Moulding shops need a take-out tool for the robot that empties an injection mould: a light end-of-arm tool with vacuum cups for the mouldings and grippers for the sprues. Each mould has its own pick points, and the shop's setter must be able to move them with hand tools when a mould is altered.

The tool enters the open mould lying on its side, takes eight mouldings and two runners, and tells the robot whether each runner is held. Mouldings may be at 90 °C. Some are food packaging, so grease must be food-grade.

The robot offers an ISO 9409-1-31.5-4-M5 flange (40 mm spigot, 5 mm dowel) on a wrist 95 mm across, 6 bar air, vacuum at -60 kPa, and 24 V on three-pole M8 sockets. Valves and vacuum sensing are in the robot.

The maker builds modular robot tooling. Its press brake bends on an inside radius of one sheet thickness. One fitter builds each tool by hand, and no tooling may be bought for a single customer's mould.

| Need | Target or limit |
|---|---|
| Output | 250 a year, each set for a different mould |
| Mouldings | 0.24 kg each; two rows about 100 mm apart, 340 mm long |
| Vacuum pull | 4 times the load at 1 g acceleration plus weight |
| Runners | 0.1 kg each; 3 mm thick told from none |
| Height of each pick point | 45 mm by setting |
| Unevenness taken up during the pick | 20 mm |
| Tilt of each pick point | 10° each way |
| Push on a moulding | 10 N at most |
| Size, with hoses | 540 x 360 mm; 210 mm from robot face to farthest tip |
| Mass | 4.5 kg at most |
| Refit after a mould change | within 0.5 mm at the cups |
| Cost, built | 1,200 euros at most |

**Design reasoning**

**1. What the pick asks for**

- One moulding: 0.24 kg x 19.6 m/s² = 4.7 N. Four times that is 18.8 N of vacuum pull.
- One runner: 0.1 x 19.6 = 2 N. With the same factor and friction of 0.2 on two faces, each jaw must press with 8 / 0.4 = 20 N.
- The wrist: 4.5 kg of tool and 2.1 kg of load make 6.6 x 19.6 = 130 N. At half the permitted reach this is 130 x 0.105 = 13.6 N m.

**2. A frame that can be reset for any mould**

A drilled plate is the simple alternative. At 480 x 230 x 10 mm in aluminium it weighs 3.0 kg, two thirds of the allowance, and every altered mould needs new holes. I take 25 mm slotted aluminium profile: two 480 mm rails, and four 180 mm crossbars between them. Brackets slide anywhere along the free rail.

Two crossbars stand in the middle, 5 mm apart. A single bar would seat the robot's plate on a width of 25 mm; the pair gives 55 mm, with screw rows 30 mm apart. The 13.6 N m then loads each of two screws with 13,600 / 30 / 2 = 227 N, light work for M5. Cast gussets tie these bars to the rails. The end bars carry less, so one M6 screw in each end is enough.

**3. Off the robot and back to the same place**

Screwing the frame straight to the flange would put the screws under the bars. So a 12 mm adapter goes on the robot first and stays there. The frame comes off it by four M5 screws from behind, at x = ±15 and y = ±50 mm, just outside the wrist.

Two 4 mm pins, 68 mm apart and unevenly placed, enter one middle bar, so the frame fits only one way round. With their 0.07 mm of play the farthest cup, 200 mm from the pins as set, sits at most 0.07 / 68 x 200 + 0.035 = 0.24 mm off centre, so two refits differ by 0.48 mm at most.

**4. Setting height and tilt cheaply**

Ball-jointed arms would set any angle, but ten of them cost more and each hangs on one clamp. I use sheet brackets joined by pairs of M4 bolts: a foot, an upright, and on that a tab for a cup or a cast holder for a gripper. At feet and tabs one bolt is the pivot and the other runs in an arc slot, so these joints tilt at least 12° each way. Twin slots in the upright give 49.5 mm of height.

Uprights and gripper feet are 3.04 mm steel, the cups' feet and tabs 1.9 mm. The upright is the long piece that bends: in 1.9 mm it would give (3.04 / 1.9)³ = 4.1 times as much. All bends have an inside radius of one thickness, as the press brake requires.

**5. Cups that find uneven mouldings**

The cup is silicone, for the hot mouldings, with a 28 mm lip. I count only a 20 mm circle near its waist: 314 mm² x 0.06 N/mm² = 19 N. Its bellows gives 7 mm, too little for 20 mm of unevenness, so each cup rides on a sprung stem with 22 mm of stroke.

Vacuum through a hollow rod would need a hose on the moving tail, beside the wrist. I bring it into the side of the cup's head instead. The rod stays solid and needs no sliding seal.

The spring gives 0.139 N/mm. It is compressed 30 mm when out and 52 mm when in: 4.2 N and 7.2 N. The rod is stepped, 6.95 and 4.95 mm, and runs in a 32 mm brass bush. The step is the inner stop, the screwed-on tail the outer one.

Lying on its side with a rated moulding, the rod presses on the bush's two ends with 13 and 18 N. Greased, at friction of 0.05, it drags about 1.6 N. Dry, at 0.15, it would drag 4.6 N and the spring could no longer push it out.

**6. Slim jaws for the runner**

A double-acting cylinder needs a second hose to each gripper, so a spring returns the piston. At 6 bar a 16 mm bore gives 0.6 x 201 = 121 N; the spring takes 26 N of it at the end of the stroke. A steel wedge of 22° a side spreads the jaws' tails. I estimate 1.4 N m at each jaw after friction and rate it at 0.8 N m: 800 / 35.5 = 22.5 N even at the jaws' tips, against the 20 N needed.

A magnet on the piston works a cylinder switch, set to answer only in the last 0.6 mm of the stroke. That signal means "no runner". The teeth's crests are hollowed by only 0.3 mm, so that they still bite a 3 mm runner; I estimate that it stops the piston 1.4 mm short.

**7. Air, vacuum and leads**

Joining eight cup tubes with Y pieces takes seven of them, loose among the stems. A manifold on the left middle bar has six nipples and one plug-in Y instead. Two passages cross the adapter, from the robot's hoses on the right to elbows on the left. Tubes are 6 x 4 polyurethane in free loops; each cup's tube is long enough for the full travel of any one of its settings. Switch leads are 300 mm long with M8 plugs.

**Making, at 250 tools a year**

- Rails and bars: 6063 profile, sawn and drilled in jigs.
- Feet, gripper feet and tabs: S235, laser cut, bent, zinc plated. Uprights: S355, laser cut flat.
- Gussets and holders: A356, gravity die cast. Both serve every tool, so their dies are not tied to one mould. The holder is then bored and slit.
- Jaws: 42CrMo4, investment cast with their teeth, then tail-hardened and ground.
- Bushes, nuts, heads, cup screws and nipples: brass, turned. Rods and tails: stainless 303, turned.
- Gripper bodies, pistons and plugs: 6061, turned and anodised. Noses: C45, turned, hardened and ground.
- Adapter and manifold: 6061, milled and drilled.
- Cups: moulded silicone. End caps: moulded PA6.
- Nut bars: C45, sawn, milled and tapped. Guide rings: acetal, turned. Springs: coiled spring steel.
- Bought: screws, pins, slot nuts, seals, magnets, switches, fittings, tubes and plugs.

**Assembly and service**

1. Press the pins into the adapter; drop in the flange screws, which the bars will cover.
2. Screw the middle bars to the adapter and the gussets to the bars.
3. Build the brackets on the loose rails, where a straight driver reaches every screw.
4. Join the rails to the gussets, slide in the end bars, tighten them through the rails' key holes, and press on the caps.
5. Fit the manifold and the adapter's elbows.
6. Build the grippers, clamp them in their holders and screw their posts to the rails.
7. Drop each stem into its greased bush and screw on the tail.
8. Push on the tubes, set cups and jaws to a sample shot, set the switches on empty jaws, and test for leaks.

For a mould change, undo four screws, pull two tubes from the adapter's elbows and unplug two leads.

**Check against the brief**

- Output of 250: not shown. Common pieces help, as only the settings differ, but the fitter's hours per tool must be timed before release.
- Setting with hand tools: 3 and 4 mm hex keys and a 7 mm spanner fit the brackets' screws. Access to the feet's screws inside the closed frame must be tried on the first tool.
- Moulding load and pull: not shown; the estimate is 19 N against 18.8 N, with almost nothing spare. The pull must be measured before release, and a wider cup fitted if it falls short. Against sliding, at friction of 0.5, the factor is 2.
- One missed moulding weakens the vacuum at all eight cups, and the other seven mouldings may fall while hot. Before release each cup's tube needs a flow valve that shuts while its cup is open, tested to stay open while a bellows closes and to let the robot's vacuum switch still notice a missed moulding.
- Pick field: met; the rows span 375 and 367 mm against 340 mm, and with uprights and stems straight they are 107 mm apart against about 100 mm.
- Runner load: met by estimate, 22.5 N against 20 N at the jaws' tips. Telling 3 mm from none: to be tested.
- Height setting: met, 49.5 mm against 45 mm.
- Unevenness: met, 22 mm against 20 mm.
- Tilt: met in one plane only, at least 12° each way against 10°: across the rails for cups, along them for grippers. Does any mould need the other plane too? That would take one more joint at each pick point.
- Push: met, 7.2 + 1.6 = 8.8 N against 10 N, if the bush is greased.
- Size: met, 485 x about 312 mm with the hose loops, against 540 x 360 mm. Reach from the robot's face: met as set, about 186 mm to the jaw tips; missed with a gripper at the top of its slots, about 234 mm. Before release a shorter gripper and gripper foot must bring the jaw tips 25 mm closer to the robot (234 - 210 = 24), keep 45 mm of height setting and stay clear of the manifold. The model still has the longer gripper and gripper foot, and it lacks the flow valves.
- Mass: estimated at 3.7 to 4.0 kg; to be weighed.
- Refit: barely inside 0.5 mm by calculation as set, 0.48 mm from one extreme to the other, with no tolerance on the play. With a foot at the rail's end a cup is 223 mm from the pins, and the same sum gives 0.53 mm. Before release the play must be cut to 0.06 mm at most, which gives 0.45 mm there.
- Heat: silicone suits 90 °C. Grease: food-grade PTFE.
- Cost: not costed; the flow valves add to it. Sheet brackets, common pieces and plain profile serve it. The sum against 1,200 euros is due before release.
- Loose tubes: open. The air branch hangs on its three tubes, and no tube has a clip, so a loop can catch in the mould. The frame needs clips for them, which the model lacks.

Trade-offs I accept:

- Only its tube keeps a rod from turning.
- All settings hold by friction.
- The adapter screws' heads clear the wrist by only 0.45 mm.
- As set, the lowest stem's tail reaches 22 mm behind the frame when pushed home.

design.py (build123d, millimetres) builds the pieces and their assembly, and ends with product, the parts list, where each made piece names the folder of its shop programs. Its other words: bodies: what moves as one, the first standing still; joins: how the copies of a body hold; joints: a tree, each at 0 in the pose drawn; stops: copies that meet at the end of a range; followers: pushed along until they touch; springs: their two ends; cables: drawn only; order: each copy with the way it comes from, and how far; show: about six seconds of the product at work; stands: false if it is held, hung or bolted down; mounted: what a wall, door or bench holds; part_of: the larger machine; yearly: how many are made in a year; spec: the ratings, loads, sizes and flows of such a product; drives: what moves each axis; tools: tool points with their payload. Part 1 of 2:

FILE: design.py
"""Take-out tool for a moulding robot: a T-slot frame, eight sprung bellows cups, two sprue grippers."""
from collections import namedtuple
from math import cos, radians, sin, tan

from build123d import *


# Screws and threads (ISO 261, ISO 273, ISO 4762, ISO 7089, ISO 10511)
# Threads inside the stems and grippers are set with medium threadlocker; cup screws and all that is set by hand go in dry
PITCH = {4: 0.7, 5: 0.8, 6: 1.0, 10: 1.5}
FINE = 1.0  # pitch of the bush and of the end plug
CLEAR = {4: 4.5, 5: 5.5}
CAP_HEAD = {4: (7, 4, 3), 5: (8.5, 5, 4)}  # across, high, key
WASHER = {4: (4.3, 9, 0.8), 5: (5.3, 10, 1)}  # bore, outside, thick
PORT = 5  # all air and vacuum ports are M5 to ISO 16030, for studs 4 long
PORT_TAP, PORT_DRILL = 6.5, 7.8  # the tap's lead leaves 4.7 of full thread
RELIEF_D, RELIEF_W = 3.9, 1.1  # behind an M5 stud
SEAL_D, SEAL_T = 7.8, 0.5
TUBE_D, LEAD_D, LEAD_PLUG_D = 6, 2.6, 9

# Frame
PROFILE, PROFILE_R = 25, 1.5
SLOT_W, LIP_T = 7.5, 2
ROOM_W, ROOM_DEPTH, SLOT_DEPTH, FLOOR_W = 14, 4.2, 7.7, 7
CORE_D, SLOT_R = 5, 0.4
RAIL_L, BAR_L, END_INSET, MIDDLE_GAP = 480, 180, 1.5, 5
RAIL_Y = (BAR_L + PROFILE) / 2
END_X = (RAIL_L - PROFILE) / 2 - END_INSET
MIDDLE_X = (MIDDLE_GAP + PROFILE) / 2
CORNER_M, CORNER_L, CORNER_FLANGE, CORNER_TAP, KEY_HOLE = 6, 16, 13.6, 18, 5.5
CAP_T = 2.5
PEG_D, PEG_L, PEG_BORE, PEG_RIB_D, PEG_RIB_W = 4.8, 9, 2.4, 5.3, 0.5
LUG_W, LUG_T, LUG_L = 6, 1.6, 3
GUSSET_LEG, GUSSET_END, GUSSET_W, GUSSET_WALL, GUSSET_HOLE, GUSSET_DRAFT, GUSSET_HEEL = 25.5, 6, 23, 3, 16, 1.5, 1.5
RIB_PITCH, RIB_R, RIB_H, RIB_SHORT = 6.3, 1.1, 0.7, 3.5
NUT_BAR_L, NUT_RIB_W = 40, 7
NUT_W, NUT_T, NUT_L, NUT_RIB_H, NUT_BEVEL = 13, 4.5, 12, 1.5, 2.5
NUT_BALL_D, NUT_BALL_X = 3, 4.2  # a sprung ball keeps each slot nut in place while its screw is out
PAIR = 13  # between the two screws of every bracket

# Robot adapter, for a flange to ISO 9409-1-31.5-4-M5. It goes on the robot first and stays there. At a mould change the frame
# comes off it by four screws from behind, whose heads clear a wrist of 95 across
ADAPTER_W, ADAPTER_L, ADAPTER_T, ADAPTER_R = 55, 116, 12, 4
TONGUE_W, TONGUE_H, TONGUE_L, CLEFT_W = MIDDLE_GAP - 0.2, 6, 62, 12  # the cleft ahead of the tongue marks the front
ADAPTER_SCREW_Y, COUNTERBORE_D, COUNTERBORE = 50, 10, 6
FLANGE_D, FLANGE_DEPTH, FLANGE_PCD, FLANGE_SCREW_L, DOWEL_D, DOWEL_L = 40, 2.5, 31.5, 10, 5, 14
# Two unevenly placed pins enter the right middle bar, so that the frame seats in one place and one way round
LOCATOR_D, LOCATOR_L, LOCATOR_PLAY, LOCATOR_SINK, LOCATOR_Y = 4, 24, 0.07, 5, (-38, 30)
SUPPLY_Y = (22, 37)  # air and vacuum cross the plate, from the robot's hoses on the right to the tool's elbows on the left

# Sheet-steel brackets
THIN, THICK = 1.9, 3.04  # 14 and 11 gauge; each bends on a radius of its thickness
EAR_R, OBLIQUE, SWING = 12, 35, 12  # the round ear, the slant of its two bolts, and the swing each way about the upper one
EAR_PIVOT = Vector(PAIR / 2, 0).rotate(Axis.Z, OBLIQUE)
FOOT_L, FOOT_W, FOOT_SCREW, FOOT_EAR_R, FOOT_PIVOT = 35, 20, 11.5, 14.5, 10
UPRIGHT_W, UPRIGHT_H, UPRIGHT_R, UPRIGHT_NECK = 27, 95, 8, 25
TWIN_SLOT_W, SLOT_LOW, SLOT_HIGH = 5.5, 38, 87.5
TAB_OUT, TAB_SIDE, TAB_RISE, TAB_R, TAB_NECK, TAB_RIM, TAB_HOLE = 22, 14.5, 13, 11, 18, 5.3, 10.2
SOLE_L, SOLE_SHIFT, SOLE_SLOT, POST_EAR, POST_NECK = 61, 2.5, (15, 53), 39, 17

# Stem; heights are from the tab's top face. Its spring gives 4.2 N when out and 7.2 N when in.
# The bush is filled with food-grade PTFE grease: lying, with its rated load, the rod then drags 1.6 N
STROKE = 22
BUSH_M, BUSH_TOP, BUSH_L, BUSH_NUT_AF, BUSH_NUT_T = 10, 7, 32, 13, 3
BUSH_BORE, LAND_BORE, LAND_L, BUSH_PILOT, REAM_SHORT = 7, 5, 3.5, 6.8, 0.5
BUSH_END = BUSH_TOP - BUSH_L
VENT_D, VENT_Z = 1.5, BUSH_END + LAND_L + 2  # takes the grease, and lets the room under the rod's shoulder breathe
PLAY = 0.05
ROD_D, WAIST_D, ROD_TOP = BUSH_BORE - PLAY, LAND_BORE - PLAY, 64
ROD_SHOULDER = BUSH_END + LAND_L + STROKE
ROD_TAP, ROD_DRILL, TAIL_M, TAIL_STUD, TAIL_RELIEF = 7.3, 8.5, 4, 6, 3
TAIL_D, TAIL_L = 7.5, 19
TAIL_TAP, TAIL_DRILL, DRIVER_W, DRIVER_DEPTH = 7.5, 10, 1.6, 1.5
CROSS_PIN_D, CROSS_PIN_L, CROSS_PIN_Z, PIN_PRESS = 2, 10, 53, 0.02
Spring = namedtuple("Spring", "outer wire coils free fitted")
STEM_SPRING = Spring(9, 0.6, 16, 75, CROSS_PIN_Z - CROSS_PIN_D / 2 - BUSH_TOP)
HEAD_AF, HEAD_H, HEAD_PORT = 12, 11, 5.5
HEAD_STUD, BOSS_D, BOSS_H, HEAD_TAP, HEAD_DRILL = 6, 7.8, 3, 8.5, 11.5
CUP_D, CUP_H, CUP_NECK, CUP_FOLD, CUP_WAIST, CUP_WAIST_Z, CUP_WALL = 28, 14.5, 14, 7, 20.5, 10.5, 1
CUP_BASE, CUP_BORE = 3.6, BOSS_D - 0.2
# Under full vacuum the cleats still keep the moulding off the screw's head, and its passage open
CLEATS, CLEAT_BORE, CLEAT_D, CLEAT_TOP, CLEAT_GAP = 4, 11, 15, 7.5, 2.5
CUP_SCREW_D, CUP_SCREW_H = 10, 3
CUP_M, CUP_STUD, CUP_RELIEF_D, CUP_RELIEF_W = 6, 6, 4.7, 1.5  # tightened to 1 N m; the neck yields at 3
CUP_KEY, CUP_KEY_DEPTH, CUP_PASSAGE = 2.5, 2, 2.5  # the socket ends within the head
NIPPLE_AF, NIPPLE_HEX = 8, 3
NIPPLE_STUD, BARB_NECK, BARB_D, BARB_TIP, BARB_AT, BARB_L, NIPPLE_BORE = 4, 4, 4.8, 3.6, 3.5, 7, 2.5

# Gripper holder; y runs from its back, z down from its top
HOLDER_W, HOLDER_SIDE, HOLDER_FRONT_W, HOLDER_FRONT, HOLDER_L = 54, 17.5, 32, 49, 59
HOLDER_T, HEEL_T, HEEL_L, HOLDER_DRAFT, HOLDER_STOCK = 12, 18, 15, 2, 1.5
HOLDER_BORE_Y, HOLDER_LUG_W, SLIT_W = 36.5, 25, 2
NOTCH_X, NOTCH_R, NOTCH_SHIFT = 18.5, 6.3, 0.8
POCKET_L, POCKET_W, POCKET_Y, POCKET_DEPTH, POCKET_HOLE_X, POCKET_HOLE_D = 40, 8.5, 11.5, 1.5, 7, 4.2
EJECTOR_D, EJECTOR_DEPTH, EJECTORS = 4.5, 0.3, [(9, 3.7), (20, 21), (8, 53)]
LUG_HEX_AF, LUG_HEX_Y, LUG_DIMPLE_D, LUG_DIMPLE_DEPTH = 8, 53, 4, 2.7
HOLDER_SCREW_Z, HOLDER_TAP, PINCH_Y, PINCH_L = 8.5, 7.5, 54, 35

# Gripper; z down from the top of its head. At 6 bar the piston gives 121 N and each jaw 1.4 N m; the spring gives 14 N to return.
# Bore, seal, wedge, tails and pivots are assembled with food-grade PTFE grease
BODY_D, BODY_FLATS, BODY_HEAD, SHANK_D, BODY_L = 25, 20, 34, 22, 81
JAW_T, JAW_PLAY, FORK_DEPTH, FORK_FLAT, FORK_FLARE = 10, 0.2, 28, 20, 15  # the fork's mouths flare to lead the jaws in
PIN_D, PIN_L, PIN_SINK, JAW_BORE, JAW_SINK = 3, 18, 3.8, 3.1, 3.7
PIN_SLIP = 0.03  # a pin slips through one cheek and is tight only in the other, which lies on the press's anvil
PIVOT_X, PIVOT_Z, STOP_X, STOP_Z, JAW_SWING = 6.5, 5.5, 5.25, 18.8, 15
JAW_L, JAW_BACK, JAW_CORNER, JAW_HIP = 35.5, 1.2, 29.5, 8.5
TEETH, TOOTH_PITCH, TOOTH_H, JAW_HOLLOW = 8, 2, 0.8, 0.9
CREST_HOLLOW = 0.3  # the crests follow the hollow only so far that they still bite a runner of 3 mm
DIMPLE_D, DIMPLE_Z, DIMPLE_DEPTH = 7.5, 23.5, 1.2
CAM_X, CAM_Z, CAM_R = 0.9, 18.6, 2  # the tail's round end, from the pivot
SEAT_D, SEAT_Z, SEAT_X = 7.3, 11.5, 3.5  # the spring's pocket, from the pivot of the open jaw
SEAT_FLARE = 8  # toward the tip, where the spring bows as the jaws shut
JAW_SPRING = Spring(7, 0.7, 12, 25, 2 * (PIVOT_X + SEAT_X))  # 4 to 9 N, 220 to 490 MPa
BORE_D, BORE_TOP, NOSE_HOLE, NOSE_HOLE_TOP, REAM_STOCK = 16, 38, 13, 25, 0.2  # the hole guides the nose, and its end stops it
RETURN_SPRING = Spring(15.5, 1.1, 5, 37, 22.5)
# The nose ends in a flat wedge, on which each tail bears along a line of 6 mm or more, at 570 MPa at most
WEDGE, WEDGE_TIP, BLADE_T, BLADE_D = 22, 0.6, JAW_T - 0.1, 12.6
NOSE_PLAY = 0.12  # anodising and the holder's grip close the guide by up to 0.07; the spring's room breathes through the rest
NOSE_D, NOSE_FLANGE_D, NOSE_FLANGE_T, NOSE_TAP, NOSE_DRILL = NOSE_HOLE - NOSE_PLAY, 15.5, 1.5, 8.5, 11
PISTON_STROKE = 11.5  # to the nose's stop, where the empty jaws just shut
MAGNET_D, MAGNET_BORE, MAGNET_T = 15, 9, 3
PISTON_D, PISTON_LAND, PISTON_BOSS, PISTON_STUD = 15.7, 1.5, 4, 6.5
GUIDE_BORE, GUIDE_L, LIP_BORE, LIP_L, LIP_GROOVE = 9, 3, 10, 2.5, 3  # the acetal guide ring and the lip seal behind it
ORING_BORE, ORING_CORD, GROOVE_D, GROOVE_W, GLAND_D, GLAND_L = 15.5, 1.5, 15.9, 2, 18.3, 2.3  # the plug's O-ring
PLUG_M, PLUG_AF, PLUG_HEX, BODY_TAP, BODY_TAP_BORE, BORE_LEAD = 18, 19, 4, 9.5, 11, 1.5
NOSE_SEAT = BORE_TOP + RETURN_SPRING.fitted
PISTON_TOP = NOSE_SEAT + NOSE_FLANGE_T
LIP_SEAT = PISTON_TOP + GUIDE_L + LIP_GROOVE
MAGNET_SEAT = LIP_SEAT + PISTON_LAND
PISTON_END = MAGNET_SEAT + PISTON_BOSS
PLUG_L = BODY_L - PISTON_END
# The switch answers while the magnet is within SWITCH_REACH of its middle. It is set to answer only in the last SWITCH_TRIP of the
# stroke, which means "no runner": one of 3 mm stops the piston 1.4 short, one of 4 mm 2.6. It can be slid 4 up and 14 down
SWITCH_L, SWITCH_W, SWITCH_T, BAND_W, BAND_T, SWITCH_REACH, SWITCH_TRIP = 16, 8, 6, 6, 0.5, 2, 0.6
SWITCH_Z = MAGNET_SEAT + MAGNET_T / 2 - PISTON_STROKE + SWITCH_TRIP - SWITCH_REACH - SWITCH_L / 2

# Vacuum manifold and push-in fittings for 6 mm tube
MANIFOLD_W, MANIFOLD_L, MANIFOLD_Y, MANIFOLD_LUG_L, MANIFOLD_LUG_T = 18, 93, -13, 26, 5
GALLERY_D, GALLERY_END, GALLERY_TAP, GALLERY_PLUG_M, GALLERY_PLUG_L = 8.5, 6, 12.5, 10, 10
LEFT_PORTS, RIGHT_PORTS, TOP_PORTS = (7, 18, 29, 51), (45, 56), (9, 76)
FITTING_D, FITTING_HEX, FITTING_AF, FITTING_BORE, SOCKET_D, SOCKET_L = 10.4, 4, 8, 2.5, 5.97, 10
ELBOW_RISE, ELBOW_L, BRANCH_L, BRANCH_PITCH, BRANCH_STEM, RING_T = 10, 15, 28, 10.2, 16, 2
RING_D, RING_SLEEVE, RING_BARB, RING_L = 9.4, 7.2, 8.2, 3

# Settings for one moulding. row: 1 front, -1 rear; foot, side: the way in x that foot and tab point;
# rise: 1 if the tab stands above its bolts; lean, tilt: upright and stem toward the middle; nipple: its bearing.
Station = namedtuple("Station", "row x foot side rise lean height tilt nipple")
STATIONS = [
    Station(1, -155, -1, -1, -1, 12, 61, 16, 0),
    Station(1, -91, 1, 1, -1, -2, 46, 0, 40),
    Station(1, 61.5, 1, -1, 1, 1, 46, 0, 60),
    Station(1, 173, -1, 1, 1, 3, 51, 0, 115),
    Station(-1, -153, -1, -1, -1, 2, 58, 0, -80),
    Station(-1, -105, 1, 1, -1, -3, 67, 0, -95),
    Station(-1, 69, 1, -1, 1, 2, 41, 0, -5),
    Station(-1, 167, -1, 1, 1, 10, 46, 0, -105),
]
# y: the inner face of the foot; turn, elbow, switch: the bearings of gripper, air elbow and switch.
Post = namedtuple("Post", "row x y lean height turn elbow switch")
POSTS = [Post(1, -15.5, -86.5, 0, 38, -27, 155, 180), Post(-1, -15, 83, -6, 40, 0, 60, 0)]


def swung(x, z, angle):
    """A point of the jaw after it has opened by the angle."""
    a = radians(angle)
    return x * cos(a) + z * sin(a), z * cos(a) - x * sin(a)


def wedge_apex(angle):
    """Where the wedge's faces would meet when it touches jaws that are open by the angle."""
    x, z = swung(CAM_X, -CAM_Z, angle)
    return z - PIVOT_Z + (PIVOT_X + x - CAM_R / cos(radians(WEDGE))) / tan(radians(WEDGE))


APEX = wedge_apex(JAW_SWING)
NOSE_TIP = APEX - WEDGE_TIP / 2 / tan(radians(WEDGE))
NOSE_SHOULDER = -NOSE_HOLE_TOP - PISTON_STROKE


# Sketches that several pieces share

def half_section(points):
    """A turned piece's outline (radius, z), in the XZ plane."""
    return Plane.XZ * Face(Wire.make_polygon([(r, z, 0) for r, z in points]))


def hexagon(flats):
    return Face(Wire.make_polygon([Vector(flats / 2 / cos(radians(30)), 0).rotate(Axis.Z, 60 * k) for k in range(6)]))


def stud(z, length, way=-1, d=PORT, relief=RELIEF_D, neck=RELIEF_W):
    """Outline of a stud with relief and chamfer, from its shoulder at z to its tip."""
    return [(relief / 2, z), (relief / 2, z + way * neck), (d / 2, z + way * neck),
            (d / 2, z + way * (length - 0.5)), (d / 2 - 0.5, z + way * length)]


def slot_section():
    face = PROFILE / 2
    side = [(SLOT_W / 2, face + 1), (SLOT_W / 2, face - LIP_T), (ROOM_W / 2, face - LIP_T),
            (ROOM_W / 2, face - ROOM_DEPTH), (FLOOR_W / 2, face - SLOT_DEPTH)]
    return Face(Wire.make_polygon([*[(-x, y, 0) for x, y in side], *[(x, y, 0) for x, y in side[::-1]]]))


def profile_section():
    with BuildSketch() as section:
        RectangleRounded(PROFILE, PROFILE, PROFILE_R)
        with PolarLocations(0, 4):
            add(slot_section(), mode=Mode.SUBTRACT)
        fillet([v for v in section.vertices() if abs(min(abs(v.X), abs(v.Y)) - SLOT_W / 2) < 0.01], SLOT_R)
        Circle(CORE_D / 2, mode=Mode.SUBTRACT)
    return section.sketch


def swivel_holes(start, end):
    """A pivot hole at the origin, and the arc slot for the second bolt between two bearings."""
    with BuildSketch() as holes:
        Circle(CLEAR[4] / 2)
        SlotArc(Edge.make_circle(PAIR, start_angle=start, end_angle=end), CLEAR[4])
    return holes.sketch


def bend_section(t):
    """A quarter bend in the corner of the first quadrant."""
    with BuildSketch() as bend:
        with Locations((2 * t, 2 * t)):
            Circle(2 * t)
            Circle(t, mode=Mode.SUBTRACT)
        Rectangle(2 * t, 2 * t, align=Align.MIN, mode=Mode.INTERSECT)
    return bend.sketch


# Frame

def make_rail():
    with BuildPart() as rail:
        extrude(Plane.YZ * profile_section(), RAIL_L / 2, both=True)
        with Locations(Plane.XZ), Locations((-END_X, 0), (END_X, 0)):
            Cylinder(KEY_HOLE / 2, PROFILE, mode=Mode.SUBTRACT)  # for the corner screw's key
    return rail.part


LOCATOR_HOLES = [Plane((0, y, SLOT_DEPTH - PROFILE / 2), z_dir=(0, 0, -1)).location for y in LOCATOR_Y]


def make_middle_bar():
    with BuildPart() as bar:
        extrude(Plane.XZ * profile_section(), BAR_L / 2, both=True)
        with Locations(*LOCATOR_HOLES):  # from the floor of the lower slot into the core hole
            CounterSinkHole((LOCATOR_D + LOCATOR_PLAY) / 2, LOCATOR_SINK / 2, PROFILE / 2 - SLOT_DEPTH, 90)
    return bar.part


def make_end_bar():
    with BuildPart() as bar:
        extrude(Plane.XZ * profile_section(), BAR_L / 2, both=True)
        with Locations(Plane.XZ.offset(BAR_L / 2), Plane.ZX.offset(BAR_L / 2)):
            Hole(CORNER_M / 2, CORNER_TAP)
    return bar.part


def make_end_cap():
    with BuildPart() as cap:
        with BuildSketch():
            RectangleRounded(PROFILE, PROFILE, PROFILE_R)
        extrude(amount=-CAP_T, taper=3)
        with BuildSketch():  # two lugs in the slots keep it square
            with GridLocations(0, PROFILE - 2 * ROOM_DEPTH, 1, 2):
                RectangleRounded(LUG_W, LUG_T, 0.5)
        extrude(amount=LUG_L, taper=2)
        revolve(half_section([(PEG_BORE / 2 - 0.15, 0), (PEG_D / 2, 0), (PEG_D / 2 - 0.1, PEG_L), (PEG_BORE / 2, PEG_L)]), Axis.Z)
        with BuildPart(mode=Mode.PRIVATE) as crush_rib:  # four of these are shaved to size by the rail's core hole
            with BuildSketch(Plane.XZ):
                Polygon((PEG_D / 2 - 0.4, 0), (PEG_RIB_D / 2, 0), (PEG_RIB_D / 2, PEG_L - 2), (PEG_D / 2 - 0.4, PEG_L), align=None)
            extrude(amount=PEG_RIB_W / 2, both=True)
        with PolarLocations(0, 4, 45):
            add(crush_rib.part)
    return cap.part


def gusset_casting():
    """Its corner lies along y at the origin, and it opens toward +z, the way it leaves the die."""
    corner = Plane.XZ.rotated((0, -45, 0))
    top = (GUSSET_LEG + GUSSET_END) * cos(radians(45))
    lean = tan(radians(GUSSET_DRAFT))
    with BuildPart() as gusset:
        with BuildSketch(corner):
            Polygon((0, 0), (GUSSET_LEG, 0), (GUSSET_LEG, GUSSET_END), (GUSSET_END, GUSSET_LEG), (0, GUSSET_LEG), align=None)
        extrude(amount=GUSSET_W / 2, both=True)
        with BuildSketch(Plane.YZ):
            Trapezoid(GUSSET_W, top + 1, 90 - GUSSET_DRAFT, align=(Align.CENTER, Align.MIN))
        extrude(amount=GUSSET_LEG, both=True, mode=Mode.INTERSECT)
        with BuildPart(mode=Mode.SUBTRACT) as pocket:
            with BuildSketch(corner):
                with Locations((GUSSET_WALL, GUSSET_WALL)):
                    Rectangle(2 * GUSSET_LEG, 2 * GUSSET_LEG, align=Align.MIN)
            extrude(amount=GUSSET_W / 2, both=True)
            with BuildSketch(Plane.YZ):
                floor = GUSSET_W / 2 - GUSSET_WALL - 2 * top * lean + 0.5
                Polygon((-floor, 0), (floor, 0), (floor + 2 * top * lean, 2 * top), (-floor - 2 * top * lean, 2 * top), align=None)
            extrude(amount=2 * GUSSET_LEG, both=True, mode=Mode.INTERSECT)
            fillet([e for e in pocket.edges() if e.bounding_box().min.Z < 2 * GUSSET_WALL], 1)
        with BuildPart() as ribs:
            for way in (1, -1):
                cheek = Pos(0, way * (GUSSET_W / 2 + RIB_H - RIB_R), 0) * Rot(way * GUSSET_DRAFT, 0, 0)
                for x in (-RIB_PITCH, 0, RIB_PITCH):
                    with Locations(cheek * Pos(x, 0, 0)):
                        add(rib(top - RIB_SHORT))
            with BuildSketch(corner):
                Rectangle(GUSSET_LEG, GUSSET_LEG, align=Align.MIN)
            extrude(amount=GUSSET_W, both=True, mode=Mode.INTERSECT)
        split(bisect_by=Plane.XY.offset(GUSSET_HEEL))  # clears the frame's corner, and takes the gate
    return gusset.part


GUSSET_HOLES = [Rot(0, -45 * way, 0) * Pos(way * GUSSET_HOLE, 0, 0) for way in (-1, 1)]


def make_gusset():
    with BuildPart() as gusset:
        add(gusset_casting())
        with Locations(*GUSSET_HOLES):
            Cylinder(CLEAR[5] / 2, 2 * GUSSET_WALL + 1, mode=Mode.SUBTRACT)
    return gusset.part


def rib(length):
    with BuildPart() as bead:
        Cone(RIB_R + 0.2, RIB_R - 0.1, length, align=(Align.CENTER, Align.CENTER, Align.MIN))
        fillet(bead.edges().sort_by(Axis.Z)[-1], 0.8)
    return bead.part


def nut_section():
    """Its shoulders bear under the slot's lips at z = 0, and its rib stands between them."""
    side = [(NUT_RIB_W / 2, NUT_RIB_H), (NUT_RIB_W / 2, 0), (NUT_W / 2, 0), (NUT_W / 2, NUT_BEVEL - NUT_T), (NUT_W / 2 - NUT_BEVEL, -NUT_T)]
    return Plane.YZ * Face(Wire.make_polygon([*[(y, z, 0) for y, z in side], *[(-y, z, 0) for y, z in side[::-1]]]))


def make_nut_bar():
    with BuildPart() as bar:
        extrude(nut_section(), NUT_BAR_L / 2, both=True)
        with GridLocations(PAIR, 0, 2, 1):
            Hole(5 / 2)
    return bar.part


CLEFT_Y = -(TONGUE_L + CLEFT_W) / 2 - 0.5  # the middle of its round end
SUPPLY_PORTS = [[Plane((way * ADAPTER_W / 2, y, -ADAPTER_T / 2), x_dir=(0, 0, 1), z_dir=(way, 0, 0)).location for way in (-1, 1)] for y in SUPPLY_Y]


def make_adapter():
    """The middle bars lie on z = 0, one each side of the tongue; the robot's flange enters from below."""
    with BuildPart() as plate:
        with BuildSketch():
            RectangleRounded(ADAPTER_W, ADAPTER_L, ADAPTER_R)
            with Locations((0, CLEFT_Y - ADAPTER_L / 2)):
                SlotCenterToCenter(ADAPTER_L, CLEFT_W, rotation=90, mode=Mode.SUBTRACT)
        extrude(amount=-ADAPTER_T)
        Box(TONGUE_W, TONGUE_L, TONGUE_H, align=(Align.CENTER, Align.CENTER, Align.MIN))
        chamfer(plate.faces().sort_by(Axis.Z)[-1].edges().filter_by(Axis.Y), 0.4)
        with PolarLocations(FLANGE_PCD / 2, 4, 45):
            CounterBoreHole(CLEAR[5] / 2, COUNTERBORE_D / 2, COUNTERBORE)
        with Locations(Plane.YX.offset(ADAPTER_T)):
            Hole(FLANGE_D / 2, FLANGE_DEPTH)
            chamfer(plate.edges(Select.LAST).group_by(Axis.Z)[0], 0.4)
            with GridLocations(2 * ADAPTER_SCREW_Y, 2 * MIDDLE_X, 2, 2):
                CounterBoreHole(CLEAR[5] / 2, COUNTERBORE_D / 2, COUNTERBORE)
        with Locations((FLANGE_PCD / 2, 0)):
            CounterSinkHole((DOWEL_D - PIN_PRESS) / 2, DOWEL_D / 2 + 0.3, counter_sink_angle=90)
        with Locations(*[(MIDDLE_X, y) for y in LOCATOR_Y]):
            CounterSinkHole((LOCATOR_D - PIN_PRESS) / 2, LOCATOR_D / 2 + 0.3, counter_sink_angle=90)
        with Locations(*[at for pair in SUPPLY_PORTS for at in pair]):
            Hole((PORT - PITCH[PORT]) / 2, ADAPTER_W / 2 + 1)
            Hole(PORT / 2, PORT_TAP)
    return plate.part


# Brackets; each leg is drawn from the outer corner of its bend

def foot_sole():
    with BuildSketch() as sole:
        Polygon((2 * THIN, -EAR_R), (FOOT_SCREW, -FOOT_W / 2), (FOOT_L - FOOT_W / 2, -FOOT_W / 2),
                (FOOT_L - FOOT_W / 2, FOOT_W / 2), (FOOT_SCREW, FOOT_W / 2), (2 * THIN, EAR_R), align=None)
        with Locations((FOOT_L - FOOT_W / 2, 0)):
            Circle(FOOT_W / 2)
        with Locations((FOOT_SCREW + PAIR / 2, 0)):
            SlotCenterToCenter(PAIR + 1, CLEAR[5], mode=Mode.SUBTRACT)
    return sole.sketch


def foot_ear():
    with BuildSketch() as ear:
        with BuildLine():
            x, y = FOOT_EAR_R * (1 - sin(radians(15))), FOOT_EAR_R * cos(radians(15))
            Polyline((x, y), (2 * THIN, EAR_R), (2 * THIN, -EAR_R), (x, -y))
            ThreePointArc((x, -y), (2 * FOOT_EAR_R, 0), (x, y))
        make_face()
        with Locations((FOOT_PIVOT, 0)):
            add(swivel_holes(-OBLIQUE - SWING, OBLIQUE + SWING), mode=Mode.SUBTRACT)
    return ear.sketch


def make_foot():
    """The sole lies on the rail along +x; the ear stands into the frame along +y."""
    with BuildPart() as foot:
        extrude(Plane.XZ * foot_sole(), THIN, dir=(0, 1, 0))
        extrude(bend_section(THIN), EAR_R, both=True)
        extrude(Plane.YZ * foot_ear(), THIN, dir=(1, 0, 0))
    return foot.part


def twin_slots(start, end):
    with BuildSketch() as slots:
        with Locations((0, (start + end) / 2)), GridLocations(PAIR, 0, 2, 1):
            SlotCenterToCenter(end - start, TWIN_SLOT_W, rotation=90)
    return slots.sketch


def upright_outline():
    with BuildSketch() as flat:
        side = [(EAR_R, 0), (EAR_R, UPRIGHT_NECK - 3), (UPRIGHT_W / 2, UPRIGHT_NECK), (UPRIGHT_W / 2, UPRIGHT_H)]
        Polygon(*side, *[(-x, y) for x, y in side[::-1]], align=None)
        fillet(flat.vertices().group_by(Axis.Y)[-1], UPRIGHT_R)
        fillet([v for v in flat.vertices() if 0 < v.Y <= UPRIGHT_NECK], 3)
        Circle(EAR_R)
        add(twin_slots(SLOT_LOW, SLOT_HIGH), mode=Mode.SUBTRACT)
        with Locations(EAR_PIVOT):
            add(swivel_holes(180 + OBLIQUE - 2 * SWING, 180 + OBLIQUE), mode=Mode.SUBTRACT)
    return flat.sketch


def make_upright():
    with BuildPart() as upright:
        extrude(upright_outline(), THICK / 2, both=True)
    return upright.part


def tab_shelf():
    """x runs out from the upright, y along the bend from the pivot bolt."""
    near = TAB_SIDE - TAB_R
    with BuildSketch() as shelf:
        far = Vector(TAB_OUT, TAB_SIDE) + Vector(0, TAB_R).rotate(Axis.Z, 15)
        Polygon((2 * THIN, near), (TAB_OUT, near), (far.X, far.Y), (2 * THIN, near + TAB_NECK), align=None)
        with Locations((TAB_OUT, TAB_SIDE)):
            Circle(TAB_R)
            Circle(TAB_HOLE / 2, mode=Mode.SUBTRACT)
    return shelf.sketch


def tab_flange():
    """x runs along the bend from the pivot bolt, y toward the shelf."""
    near, top = TAB_SIDE - TAB_R, TAB_RISE - 2 * THIN
    low = top - 0.6
    with BuildSketch() as flange:
        Polygon((near + TAB_NECK, top), (near, top), (near, low), (-PAIR - TAB_RIM, low), (-PAIR - TAB_RIM, -low),
                (near, -low), (near + TAB_NECK, top - TAB_RIM), align=None)
        fillet([v for v in flange.vertices() if v.X < 0], TAB_RIM + 1)
        fillet([v for v in flange.vertices() if v.X > 0 and v.Y < low - 1], TAB_RIM + 1)
        add(swivel_holes(180 - SWING, 180 + SWING), mode=Mode.SUBTRACT)
    return flange.sketch


def make_right_tab():
    with BuildPart() as tab:
        extrude(Plane.YZ * tab_flange(), THIN, dir=(1, 0, 0))
        bend = Plane((0, TAB_SIDE - TAB_R, TAB_RISE), x_dir=(1, 0, 0), z_dir=(0, 1, 0))
        extrude(bend * bend_section(THIN), TAB_NECK, dir=(0, 1, 0))
        extrude(Plane.XY.offset(TAB_RISE) * tab_shelf(), THIN, dir=(0, 0, -1))
    return tab.part


def make_left_tab():
    with BuildPart() as tab:
        add(make_right_tab())
        mirror(about=Plane.YZ, mode=Mode.REPLACE)
    return tab.part


def post_sole():
    with BuildSketch() as sole:
        with Locations((SOLE_SHIFT, -2 * THICK)):
            Rectangle(UPRIGHT_W, SOLE_L - 2 * THICK, align=(Align.CENTER, Align.MAX))
        fillet(sole.vertices().group_by(Axis.Y)[0], UPRIGHT_R)
        with Locations((SOLE_SHIFT, 0)):
            add(twin_slots(-SOLE_SLOT[1], -SOLE_SLOT[0]), mode=Mode.SUBTRACT)
    return sole.sketch


def post_ear():
    left, right = SOLE_SHIFT - UPRIGHT_W / 2, SOLE_SHIFT + UPRIGHT_W / 2
    with BuildSketch() as ear:
        Polygon((left, 2 * THICK), (right, 2 * THICK), (right, POST_NECK), (EAR_R + 1, POST_NECK + 5), (EAR_R, POST_EAR),
                (-EAR_R, POST_EAR), (left, POST_NECK), align=None)
        with Locations((0, POST_EAR)):
            Circle(EAR_R)
        with Locations(EAR_PIVOT + (0, POST_EAR)):
            add(swivel_holes(180 + OBLIQUE - 2 * SWING, 180 + OBLIQUE + SWING), mode=Mode.SUBTRACT)
    return ear.sketch


def make_gripper_foot():
    """The sole lies on the rail along -y; the ear stands up along +z."""
    with BuildPart() as foot:
        extrude(post_sole(), THICK, dir=(0, 0, 1))
        bend = Plane((SOLE_SHIFT, 0, 0), x_dir=(0, -1, 0), z_dir=(-1, 0, 0))
        extrude(bend * bend_section(THICK), UPRIGHT_W / 2, both=True)
        extrude(Plane.XZ * post_ear(), THICK, dir=(0, -1, 0))
    return foot.part


# Stem

def make_bush():
    land = BUSH_END + LAND_L
    with BuildPart() as bush:
        revolve(half_section([(LAND_BORE / 2, BUSH_END), (BUSH_M / 2 - 0.6, BUSH_END), (BUSH_M / 2, BUSH_END + 0.6),
                              (BUSH_M / 2, BUSH_TOP - 0.6), (BUSH_M / 2 - 0.6, BUSH_TOP), (BUSH_BORE / 2 + 0.3, BUSH_TOP),
                              (BUSH_BORE / 2, BUSH_TOP - 0.3), (BUSH_BORE / 2, land + REAM_SHORT),
                              (BUSH_PILOT / 2, land + REAM_SHORT), (BUSH_PILOT / 2, land), (LAND_BORE / 2, land)]), Axis.Z)
        with Locations(Plane((0, BUSH_M / 2, VENT_Z), z_dir=(0, 1, 0))):
            Hole(VENT_D / 2, BUSH_M / 2)
    return bush.part


def crown(flats, low, high, ends=(True, True)):
    """The turned outline that takes a hexagon's corners off at 30 degrees."""
    r, out = flats / 2, flats / 2 / cos(radians(30)) + 0.1
    drop = (out - r) * tan(radians(30))
    return [(0, low), *([(r, low), (out, low + drop)] if ends[0] else [(out, low)]),
            *([(out, high - drop), (r, high)] if ends[1] else [(out, high)]), (0, high)]


def make_bush_nut():
    with BuildPart() as nut:
        extrude(hexagon(BUSH_NUT_AF), BUSH_NUT_T)
        revolve(half_section(crown(BUSH_NUT_AF - 0.2, 0, BUSH_NUT_T)), Axis.Z, mode=Mode.INTERSECT)
        Hole(BUSH_M / 2)
    return nut.part


def make_rod():
    with BuildPart() as rod:
        revolve(half_section([(0, BUSH_END - TAIL_STUD), *stud(BUSH_END, TAIL_STUD, -1, TAIL_M, TAIL_RELIEF)[::-1],
                              (WAIST_D / 2, BUSH_END), (WAIST_D / 2, ROD_SHOULDER), (ROD_D / 2 - 0.6, ROD_SHOULDER),
                              (ROD_D / 2, ROD_SHOULDER + 0.6), (ROD_D / 2, ROD_TOP),
                              *blind(5, ROD_TAP, ROD_DRILL, ROD_TOP)[::-1]]), Axis.Z)
        with Locations(Plane.YZ), Locations((0, CROSS_PIN_Z)):
            Cylinder((CROSS_PIN_D - PIN_PRESS) / 2, 2 * ROD_D, mode=Mode.SUBTRACT)
    return rod.part


def blind(d, thread, depth, z=0, way=-1):
    """Outline of a blind tapped hole, from the drill's point out to its mouth at z."""
    core = (d - PITCH[d]) / 2
    return [(0, z + way * (depth + core * tan(radians(31)))), (core, z + way * depth), (core, z + way * thread),
            (d / 2, z + way * thread), (d / 2, z)]


def make_tail():
    with BuildPart() as tail:
        revolve(half_section([*blind(TAIL_M, TAIL_TAP, TAIL_DRILL), (TAIL_D / 2 - 0.3, 0), (TAIL_D / 2, -0.3),
                              (TAIL_D / 2, 0.5 - TAIL_L), (TAIL_D / 2 - 0.5, -TAIL_L), (0, -TAIL_L)]), Axis.Z)
        with Locations((0, 0, -TAIL_L)):
            Box(2 * TAIL_D, DRIVER_W, 2 * DRIVER_DEPTH, mode=Mode.SUBTRACT)  # screwdriver slot
    return tail.part


def coil(spring):
    with BuildPart() as tube:
        with BuildSketch():
            Circle(spring.outer / 2)
            Circle(spring.outer / 2 - spring.wire, mode=Mode.SUBTRACT)
        extrude(amount=spring.fitted)
    return tube.part


def make_stem_spring():
    return coil(STEM_SPRING)


HEAD_MOUTH = Plane((0, -HEAD_AF / 2, HEAD_PORT), x_dir=(1, 0, 0), z_dir=(0, -1, 0)).location


def make_cup_head():
    """A solid stud screws into the rod, so the vacuum chamber is blind; the boss sets the squeeze of the cup's base."""
    top = HEAD_H + BOSS_H
    with BuildPart() as head:
        extrude(hexagon(HEAD_AF), HEAD_H)
        revolve(half_section(crown(HEAD_AF - 0.2, 0, HEAD_H)), Axis.Z, mode=Mode.INTERSECT)
        revolve(half_section([(0, -HEAD_STUD), *stud(0, HEAD_STUD)[::-1], (BOSS_D / 2, 0), (BOSS_D / 2, top - 0.2),
                              (BOSS_D / 2 - 0.2, top), (0, top)]), Axis.Z)
        revolve(half_section([*blind(CUP_M, HEAD_TAP, HEAD_DRILL, top), (0, top)]), Axis.Z, mode=Mode.SUBTRACT)
        revolve(HEAD_MOUTH * half_section([*blind(PORT, PORT_TAP, PORT_DRILL), (0, 0)]), Axis(HEAD_MOUTH), mode=Mode.SUBTRACT)
    return head.part


def make_cup():
    out, waist, neck = CUP_D / 2, CUP_WAIST / 2, CUP_NECK / 2
    with BuildPart() as cup:
        with BuildSketch(Plane.XZ) as wall:
            Polygon((CUP_BORE / 2, 0), (neck - 0.5, 0), (neck, CUP_BASE - 0.6), (out, CUP_FOLD - 1), (out, CUP_FOLD + 0.8),
                    (waist, CUP_WAIST_Z), (out, CUP_H - CUP_WALL), (out, CUP_H), (out - 0.6, CUP_H),
                    (waist - 1.6 * CUP_WALL, CUP_WAIST_Z), (out - 1.4 * CUP_WALL, CUP_FOLD), (neck, CUP_BASE + 0.6),
                    (neck - 0.8, CUP_BASE), (CUP_BORE / 2, CUP_BASE), align=None)
            fillet([v for v in wall.vertices() if abs(v.Y - CUP_WAIST_Z) < 0.01], 0.7)
            fillet([v for v in wall.vertices() if v.X > out - 0.01 and v.Y < CUP_WAIST_Z], 0.9)
            fillet([v for v in wall.vertices() if abs(v.Y - CUP_FOLD) < 0.01 and v.X < out - 1], 0.5)
        revolve(axis=Axis.Z)
        with BuildSketch(Plane.XY.offset(CLEAT_TOP)):
            Circle(CLEAT_D / 2)
            Circle(CLEAT_BORE / 2, mode=Mode.SUBTRACT)
            with PolarLocations(CLEAT_D / 2, CLEATS):
                Rectangle(CLEAT_D / 2, CLEAT_GAP, mode=Mode.SUBTRACT)
        extrude(amount=CUP_BASE - CLEAT_TOP - 0.1)
    return cup.part


def make_cup_screw():
    """A hollow screw; its head seats on the boss at z = 0 and clamps the cup's base."""
    r = CUP_SCREW_D / 2
    with BuildPart() as screw:
        revolve(half_section([(CUP_PASSAGE / 2, -CUP_STUD), *stud(0, CUP_STUD, -1, CUP_M, CUP_RELIEF_D, CUP_RELIEF_W)[::-1], (r, 0),
                              (r, CUP_SCREW_H - 0.5), (r - 0.5, CUP_SCREW_H), (CUP_PASSAGE / 2, CUP_SCREW_H)]), Axis.Z)
        extrude(Plane.XY.offset(CUP_SCREW_H) * hexagon(CUP_KEY + PLAY), -CUP_KEY_DEPTH, mode=Mode.SUBTRACT)
    return screw.part


def make_nipple():
    """M5 stud below z = 0, and a barb for 6 x 4 tube."""
    with BuildPart() as nipple:
        extrude(hexagon(NIPPLE_AF), NIPPLE_HEX)
        revolve(half_section(crown(NIPPLE_AF - 0.2, 0, NIPPLE_HEX)), Axis.Z, mode=Mode.INTERSECT)
        revolve(half_section([(0, -NIPPLE_STUD), *stud(0, NIPPLE_STUD)[::-1], (BARB_NECK / 2, NIPPLE_HEX),
                              (BARB_NECK / 2, NIPPLE_HEX + BARB_AT), (BARB_D / 2, NIPPLE_HEX + BARB_AT),
                              (BARB_D / 2, NIPPLE_HEX + BARB_AT + 0.4), (BARB_TIP / 2, NIPPLE_HEX + BARB_L),
                              (0, NIPPLE_HEX + BARB_L)]), Axis.Z)
        Hole(NIPPLE_BORE / 2)
    return nipple.part


# Gripper

def holder_casting():
    """The holder as it leaves the die, with stock on its back and beside its lug."""
    side = [(HOLDER_W / 2, -HOLDER_STOCK), (HOLDER_W / 2, HOLDER_SIDE), (HOLDER_FRONT_W / 2, HOLDER_FRONT),
            (HOLDER_LUG_W / 2 + HOLDER_STOCK, HOLDER_FRONT), (HOLDER_LUG_W / 2 + HOLDER_STOCK, HOLDER_L)]
    with BuildPart() as casting:
        with BuildSketch() as plan:
            Polygon(*side, *[(-x, y) for x, y in side[::-1]], align=None)
            fillet([v for v in plan.vertices() if v.Y in (HOLDER_SIDE, HOLDER_L)], 2)
        extrude(amount=-HEEL_T, taper=HOLDER_DRAFT)
        with BuildSketch(Plane.YZ) as step:
            Polygon((HEEL_L, -HOLDER_T), (HEEL_L - 0.5, -HEEL_T - 1), (HOLDER_L + 1, -HEEL_T - 1), (HOLDER_L + 1, -HOLDER_T), align=None)
            fillet(step.vertices().group_by(Axis.Y)[-1].sort_by(Axis.X)[0], 1.5)
        extrude(amount=HOLDER_W, both=True, mode=Mode.SUBTRACT)
        with BuildSketch():
            with Locations((0, POCKET_Y)):
                SlotOverall(POCKET_L, POCKET_W)
        extrude(amount=-POCKET_DEPTH, taper=10, mode=Mode.SUBTRACT)
        with Locations(*[(way * x, y) for x, y in EJECTORS for way in (1, -1)]):
            Hole(EJECTOR_D / 2, EJECTOR_DEPTH)
        with BuildSketch():
            with Locations((0, LUG_HEX_Y)):
                RegularPolygon(LUG_HEX_AF / 2, 6, major_radius=False)
        extrude(amount=-POCKET_DEPTH, taper=10, mode=Mode.SUBTRACT)
        with Locations((0, LUG_HEX_Y)):
            Cone(LUG_DIMPLE_D / 2 - 0.3, LUG_DIMPLE_D / 2, LUG_DIMPLE_DEPTH, align=(Align.CENTER, Align.CENTER, Align.MAX), mode=Mode.SUBTRACT)
    return casting.part


def make_holder():
    with BuildPart() as holder:
        add(holder_casting())
        split(bisect_by=Plane.ZX)
        with Locations((0, -NOTCH_SHIFT)), GridLocations(2 * NOTCH_X, 0, 2, 1):
            Hole(NOTCH_R)
        with Locations((0, HOLDER_FRONT, 0)), GridLocations(HOLDER_LUG_W + HOLDER_W, 0, 2, 1):
            Box(HOLDER_W, HOLDER_L, 2 * HEEL_T, align=(Align.CENTER, Align.MIN, Align.CENTER), mode=Mode.SUBTRACT)
        with Locations((0, HOLDER_BORE_Y)):
            CounterSinkHole(SHANK_D / 2, SHANK_D / 2 + 0.4, counter_sink_angle=90)
            Box(SLIT_W, HOLDER_L, 2 * HEEL_T, align=(Align.CENTER, Align.MIN, Align.CENTER), mode=Mode.SUBTRACT)
        with Locations((0, POCKET_Y)), GridLocations(2 * POCKET_HOLE_X, 0, 2, 1):
            Hole(POCKET_HOLE_D / 2)
        with Locations(Plane.XZ), Locations((0, -HOLDER_SCREW_Z)), GridLocations(PAIR, 0, 2, 1):
            Hole((4 - PITCH[4]) / 2, POCKET_Y)
            Hole(4 / 2, HOLDER_TAP)
        with Locations(Plane.YZ), Locations((PINCH_Y, -HOLDER_T / 2)):
            Cylinder(CLEAR[4] / 2, HOLDER_W, mode=Mode.SUBTRACT)
    return holder.part


PINS = [(way * x, -z) for x, z in ((PIVOT_X, PIVOT_Z), (STOP_X, STOP_Z)) for way in (1, -1)]


def cylinder_mouth():
    """Outline from the body's end inward: the O-ring's gland, the plug's thread, and the slope that leads the lip seal in."""
    core = (PLUG_M - FINE) / 2
    return [(GLAND_D / 2 + 0.2, -BODY_L), (GLAND_D / 2, 0.4 - BODY_L), (GLAND_D / 2, GLAND_L - BODY_L), (PLUG_M / 2, GLAND_L - BODY_L),
            (PLUG_M / 2, BODY_TAP - BODY_L), (core, BODY_TAP - BODY_L), (core, BODY_TAP_BORE - BODY_L), (BORE_D / 2, BODY_TAP_BORE + BORE_LEAD - BODY_L)]


def reamed(d, top):
    """Outline of the upper end of a reamed bore; the reamer stops short of it."""
    return [(d / 2, -top - REAM_SHORT), ((d - REAM_STOCK) / 2, -top - REAM_SHORT), ((d - REAM_STOCK) / 2, -top)]


def make_gripper_body():
    shank, cheek = (SHANK_D - 0.03) / 2, (JAW_T + JAW_PLAY) / 2
    side = [(BODY_D / 2, cheek + (BODY_D - FORK_FLAT) / 2 * tan(radians(FORK_FLARE))), (FORK_FLAT / 2, cheek)]
    side += [(-x, y) for x, y in side[::-1]]
    with BuildPart() as body:
        revolve(half_section([(0, 0), (BODY_D / 2 - 0.5, 0), (BODY_D / 2, -0.5), (BODY_D / 2, -BODY_HEAD), (shank, -BODY_HEAD),
                              (shank, 0.5 - BODY_L), (shank - 0.5, -BODY_L), *cylinder_mouth(), *reamed(BORE_D, BORE_TOP),
                              (NOSE_HOLE / 2, -BORE_TOP), *reamed(NOSE_HOLE, NOSE_HOLE_TOP), (0, -NOSE_HOLE_TOP)]), Axis.Z)
        with GridLocations(0, BODY_FLATS + BODY_D, 1, 2):
            Box(BODY_D, BODY_D, 2 * BODY_HEAD, mode=Mode.SUBTRACT)
        with BuildSketch():
            Polygon(*side, *[(-x, -y) for x, y in side], align=None)
        extrude(amount=-FORK_DEPTH, mode=Mode.SUBTRACT)
        for turn, fit in ((0, -PIN_PRESS), (180, PIN_SLIP)):
            with Locations(Plane.XZ.rotated((0, 0, turn)).offset(BODY_FLATS / 2)), Locations(*PINS):
                CounterSinkHole((PIN_D + fit) / 2, PIN_SINK / 2, BODY_FLATS / 2, 90)
    return body.part


JAW_LEAN = Rot(0, -JAW_SWING, 0)  # from the open jaw's axes to those of the shut one
JAW_SEAT = JAW_LEAN * Plane((SEAT_X, 0, SEAT_Z), x_dir=(0, 0, 1), z_dir=(-1, 0, 0)).location
JAW_DIMPLE = Pos(JAW_BACK + (JAW_HIP - JAW_BACK) * (1 - DIMPLE_Z / JAW_CORNER), 0, DIMPLE_Z) * JAW_LEAN * Plane.YZ.location

def jaw_casting(stock=0):
    """Drawn shut, about its pivot; the gripper's middle plane is at x = -PIVOT_X. stock: what is ground off each side."""
    crest, root = -PIVOT_X, TOOTH_H - PIVOT_X
    stop_x, stop_z = swung(STOP_X - PIVOT_X, PIVOT_Z - STOP_Z, -JAW_SWING)
    stop = stop_x + PIN_D / 2
    teeth = [(crest + TOOTH_H * (k % 2) + (JAW_HOLLOW if k % 2 else CREST_HOLLOW) * sin(radians(90 * k / TEETH)), JAW_L - 2 - k * TOOTH_PITCH / 2)
             for k in range(1, 2 * TEETH + 1)]
    with BuildPart() as jaw:
        with BuildSketch(Plane.XZ) as side:
            Polygon((CAM_X, -CAM_Z - CAM_R), (JAW_HIP - 2.5, -CAM_Z - CAM_R), (JAW_HIP, -CAM_Z + CAM_R), (JAW_HIP, 0),
                    (JAW_BACK, JAW_CORNER), (root, JAW_L), (crest, JAW_L), (crest, JAW_L - 2), *teeth,
                    (root, teeth[-1][1] - TOOTH_PITCH / 2), (root, -2), (stop, stop_z + 3), (stop, CAM_R - CAM_Z),
                    (CAM_X, CAM_R - CAM_Z), align=None)
            fillet([v for v in side.vertices() if abs(v.X - stop) < 0.01], 1)
            fillet([v for v in side.vertices() if abs(v.X - JAW_HIP) < 0.01 or (v.X, v.Y) == (root, -2)], 3)
            with Locations((CAM_X, -CAM_Z)):
                Circle(CAM_R)
        extrude(amount=JAW_T / 2 + stock, both=True)
    return jaw.part


def spring_pocket(length):
    """Its floor lies at z = 0, and it widens toward +x, the jaw's tip."""
    with BuildPart() as pocket:
        for z in (0, length):
            flare = 0.1 + z * tan(radians(SEAT_FLARE))
            with BuildSketch(Plane.XY.offset(z)):
                with Locations((flare / 2, 0)):
                    SlotCenterToCenter(flare, SEAT_D)
        loft(ruled=True)
    return pocket.part


def make_jaw():
    with BuildPart() as jaw:
        add(jaw_casting())
        with Locations(Plane.XZ.offset(JAW_T / 2), Plane.ZX.offset(JAW_T / 2)):
            CounterSinkHole(JAW_BORE / 2, JAW_SINK / 2, counter_sink_angle=90)
        with Locations(JAW_SEAT):
            add(spring_pocket(JAW_T), mode=Mode.SUBTRACT)
        with Locations(JAW_DIMPLE):
            Cylinder(DIMPLE_D / 2, 2 * DIMPLE_DEPTH, mode=Mode.SUBTRACT)
    return jaw.part


def make_jaw_spring():
    return coil(JAW_SPRING)


def make_return_spring():
    return coil(RETURN_SPRING)


def nose_outline():
    """From the tip to the rim of the flange, which seats the spring; the blade is thinner than the shank, to reach the hole's end."""
    return [(BLADE_D / 2, NOSE_TIP), (BLADE_D / 2, NOSE_SHOULDER - REAM_SHORT), (NOSE_D / 2, NOSE_SHOULDER - 2 * REAM_SHORT), (NOSE_D / 2, -NOSE_SEAT),
            (NOSE_FLANGE_D / 2, -NOSE_SEAT), (NOSE_FLANGE_D / 2, -PISTON_TOP)]


def make_nose():
    """The wedge's faces look along x at the tails; the blade's flats run between the fork's cheeks, and their shoulders end the stroke."""
    half = (APEX + PISTON_TOP) * tan(radians(WEDGE))
    with BuildPart() as nose:
        revolve(half_section([(0, NOSE_TIP), *nose_outline(), *blind(5, NOSE_TAP, NOSE_DRILL, -PISTON_TOP, 1)[::-1]]), Axis.Z)
        with BuildSketch(Plane.XZ):
            Polygon((0, APEX), (-half, -PISTON_TOP), (half, -PISTON_TOP), align=None)
        extrude(amount=NOSE_FLANGE_D, both=True, mode=Mode.INTERSECT)
        with Locations((0, 0, NOSE_SHOULDER)), GridLocations(0, BLADE_T + NOSE_D, 1, 2):
            Box(NOSE_D, NOSE_D, APEX - NOSE_SHOULDER, align=(Align.CENTER, Align.CENTER, Align.MIN), mode=Mode.SUBTRACT)
    return nose.part


def piston_steps():
    """Outline from the stud's shoulder down: the seats of guide ring and lip seal, and the land behind them."""
    ring, seal, r = GUIDE_BORE / 2 - PLAY, LIP_BORE / 2, PISTON_D / 2
    return [(ring - 0.3, -PISTON_TOP), (ring, -PISTON_TOP - 0.3), (ring, -PISTON_TOP - GUIDE_L), (seal - 0.2, -PISTON_TOP - GUIDE_L),
            (seal, -PISTON_TOP - GUIDE_L - 0.4), (seal, -LIP_SEAT), (r, -LIP_SEAT)]


def make_piston():
    """The magnet sits on the boss at its back, where it stays below the holder and in the switch's reach."""
    boss = MAGNET_BORE / 2 - PLAY
    with BuildPart() as piston:
        revolve(half_section([(0, -PISTON_END), (boss - 0.4, -PISTON_END), (boss, 0.4 - PISTON_END), (boss, -MAGNET_SEAT), (PISTON_D / 2, -MAGNET_SEAT),
                              *piston_steps()[::-1], *stud(-PISTON_TOP, PISTON_STUD, 1), (0, PISTON_STUD - PISTON_TOP)]), Axis.Z)
        with Locations((0, 0, -PISTON_END)):
            Box(2 * BORE_D, DRIVER_W, 2 * DRIVER_DEPTH, mode=Mode.SUBTRACT)  # for a screwdriver, and lets the air under it
    return piston.part


def make_guide_ring():
    """Keeps the piston off the bore, and is the front wall of the seal's groove; the nose's flange holds it on."""
    r = BORE_D / 2 - PLAY
    with BuildPart() as ring:
        revolve(half_section([(GUIDE_BORE / 2, 0), (r, 0), (r, GUIDE_L - 0.3), (r - 0.3, GUIDE_L), (GUIDE_BORE / 2, GUIDE_L)]), Axis.Z)
    return ring.part


def make_end_plug():
    """Seats on the body's end at z = 0, with its O-ring in the thread's relief; the M5 air port opens below."""
    r = PLUG_M / 2
    with BuildPart() as plug:
        extrude(hexagon(PLUG_AF), -PLUG_HEX)
        revolve(half_section(crown(PLUG_AF - 0.2, -PLUG_HEX, 0, (True, False))), Axis.Z, mode=Mode.INTERSECT)
        revolve(half_section([(0, 0), (GROOVE_D / 2, 0), (GROOVE_D / 2, GROOVE_W), (r, GROOVE_W), (r, PLUG_L - 0.6), (r - 0.6, PLUG_L), (0, PLUG_L)]), Axis.Z)
        Hole((PORT - PITCH[PORT]) / 2)
        with Locations(Plane.YX.offset(PLUG_HEX)):
            Hole(PORT / 2, PORT_TAP)
    return plug.part


# Mouths of the manifold's ports, z outward; y runs from the front of its block.
SIDE_PORTS = [Plane((way * MANIFOLD_W / 2, y, MANIFOLD_W / 2), x_dir=(0, 1, 0), z_dir=(way, 0, 0)).location
              for way, row in ((-1, LEFT_PORTS), (1, RIGHT_PORTS)) for y in row]
UPPER_PORTS = [Pos(0, y, MANIFOLD_W) for y in TOP_PORTS]
GALLERY_MOUTH = Plane((0, MANIFOLD_L, MANIFOLD_W / 2), z_dir=(0, 1, 0)).location
MANIFOLD_SCREWS = [(0, (way * PAIR - MANIFOLD_LUG_L) / 2, MANIFOLD_LUG_T) for way in (-1, 1)]


GALLERY_DEPTH = MANIFOLD_L - GALLERY_END


def make_manifold():
    """Joins the eight cups to one vacuum line, under the holders"""
    with BuildPart() as block:
        Box(MANIFOLD_W, MANIFOLD_L, MANIFOLD_W, align=(Align.CENTER, Align.MIN, Align.MIN))
        Box(MANIFOLD_W, MANIFOLD_LUG_L, MANIFOLD_LUG_T, align=(Align.CENTER, Align.MAX, Align.MIN))
        with Locations(*MANIFOLD_SCREWS):
            Hole(CLEAR[5] / 2, MANIFOLD_LUG_T)
        gallery = blind(GALLERY_PLUG_M, GALLERY_TAP, GALLERY_DEPTH)
        revolve(GALLERY_MOUTH * half_section([*gallery, (0, 0)]), Axis(GALLERY_MOUTH), mode=Mode.SUBTRACT)
        with Locations(*SIDE_PORTS, *UPPER_PORTS):
            Hole(PORT / 2, PORT_TAP)
    return block.part


# Bought parts

def shank(d, length):
    return [(0, -length), (0.38 * d, -length), (d / 2, 0.12 * d - length), (d / 2, 0)]


def make_cap_screw(d, length):
    across, high, key = CAP_HEAD[d]
    with BuildPart() as screw:
        revolve(half_section([*shank(d, length), (across / 2, 0), (across / 2, 0.9 * high), (across / 2 - 0.4, high), (0, high)]), Axis.Z)
        extrude(Plane.XY.offset(high) * hexagon(key), -0.55 * high, mode=Mode.SUBTRACT)
    return screw.part


def make_corner_screw():
    with BuildPart() as screw:  # ISO 7380-2 M6; its flange bears under the slot's lips
        revolve(half_section([*shank(CORNER_M, CORNER_L), (CORNER_FLANGE / 2, 0), (CORNER_FLANGE / 2, 1.2), (5, 1.2), (3.8, 2.5), (2.5, 3.3), (0, 3.3)]), Axis.Z)
        extrude(Plane.XY.offset(3.3) * hexagon(4), -2.1, mode=Mode.SUBTRACT)
    return screw.part


def make_gallery_plug():
    with BuildPart() as screw:  # ISO 4026, sealed by the threadlocker
        revolve(half_section([*shank(GALLERY_PLUG_M, GALLERY_PLUG_L), (0, 0)]), Axis.Z)
        extrude(hexagon(5), -4, mode=Mode.SUBTRACT)
    return screw.part


def make_ring(bore, outside, thick):
    with BuildPart() as ring:
        with BuildSketch():
            Circle(outside / 2)
            Circle(bore / 2, mode=Mode.SUBTRACT)
        extrude(amount=thick)
    return ring.part


def make_lock_nut():
    with BuildPart() as nut:  # ISO 10511 M4
        extrude(hexagon(7), 3.2)
        revolve(half_section(crown(6.9, 0, 3.2)), Axis.Z, mode=Mode.INTERSECT)
        revolve(half_section([(0, 3.2), (3.3, 3.2), (3.3, 4.4), (2.8, 5), (0, 5)]), Axis.Z)
        Hole(4 / 2)
    return nut.part


def make_slot_nut():
    with BuildPart() as nut:
        extrude(nut_section(), NUT_L / 2, both=True)
        with Locations((NUT_BALL_X, 0, LIP_T - SLOT_DEPTH + NUT_BALL_D / 2)):
            Sphere(NUT_BALL_D / 2)
        Hole(5 / 2)
    return nut.part


def make_pin(d, length):
    with BuildPart() as pin:
        Cylinder(d / 2, length, align=(Align.CENTER, Align.CENTER, Align.MIN))
        chamfer(pin.edges().filter_by(GeomType.CIRCLE), d / 10)
    return pin.part


def make_o_ring():
    with BuildPart() as ring:
        Torus((ORING_BORE + ORING_CORD) / 2, ORING_CORD / 2)
    return ring.part


def make_lip_seal():
    """Drawn free; its lips open toward the air, at z = 0."""
    inner, outer, middle = LIP_BORE / 2, BORE_D / 2, (LIP_BORE + BORE_D) / 4
    with BuildPart() as seal:
        revolve(half_section([(inner - 0.2, 0), (inner + 0.6, 0), (middle, 1.2), (outer - 0.5, 0), (outer + 0.3, 0), (outer - 0.1, LIP_L), (inner + 0.1, LIP_L)]), Axis.Z)
    return seal.part


def barrel(length):
    """A push-in fitting's sleeve, from its mouth at z = 0 down."""
    r = FITTING_D / 2
    with BuildPart() as sleeve:
        revolve(half_section([(0, 0), (r, 0), (r, -3), (r - 0.4, -3.5), (r - 0.4, 1 - length), (r - 1.4, -length), (0, -length)]), Axis.Z)
    return sleeve.part


def collet():
    """Outline of a release ring's sleeve and barb, inside the mouth at z = 0."""
    return [(RING_SLEEVE / 2, 0), (RING_SLEEVE / 2, 1 - RING_L), (RING_BARB / 2, 1 - RING_L), (RING_BARB / 2, -RING_L)]


def make_release_ring():
    bore = TUBE_D / 2 + 0.05
    with BuildPart() as ring:
        revolve(half_section([*collet(), (bore, -RING_L), (bore, RING_T), (RING_D / 2 - 0.4, RING_T), (RING_D / 2, RING_T - 0.4), (RING_D / 2, 0)]), Axis.Z)
    return ring.part


def tube_socket():
    with BuildPart() as room:
        revolve(half_section([(0, 0), *collet(), (SOCKET_D / 2, -RING_L), (SOCKET_D / 2, -SOCKET_L), (0, -SOCKET_L)]), Axis.Z)
    return room.part


def mouth(x, y, z, way):
    return Plane((x, y, z), z_dir=(way, 0, 0)).location


ELBOW_MOUTH = mouth(ELBOW_L, 0, ELBOW_RISE, 1)
TWIN_MOUTHS = [mouth(BRANCH_L, way * BRANCH_PITCH / 2, 0, 1) for way in (1, -1)]
REAR_MOUTH = mouth(0, 0, 0, -1)
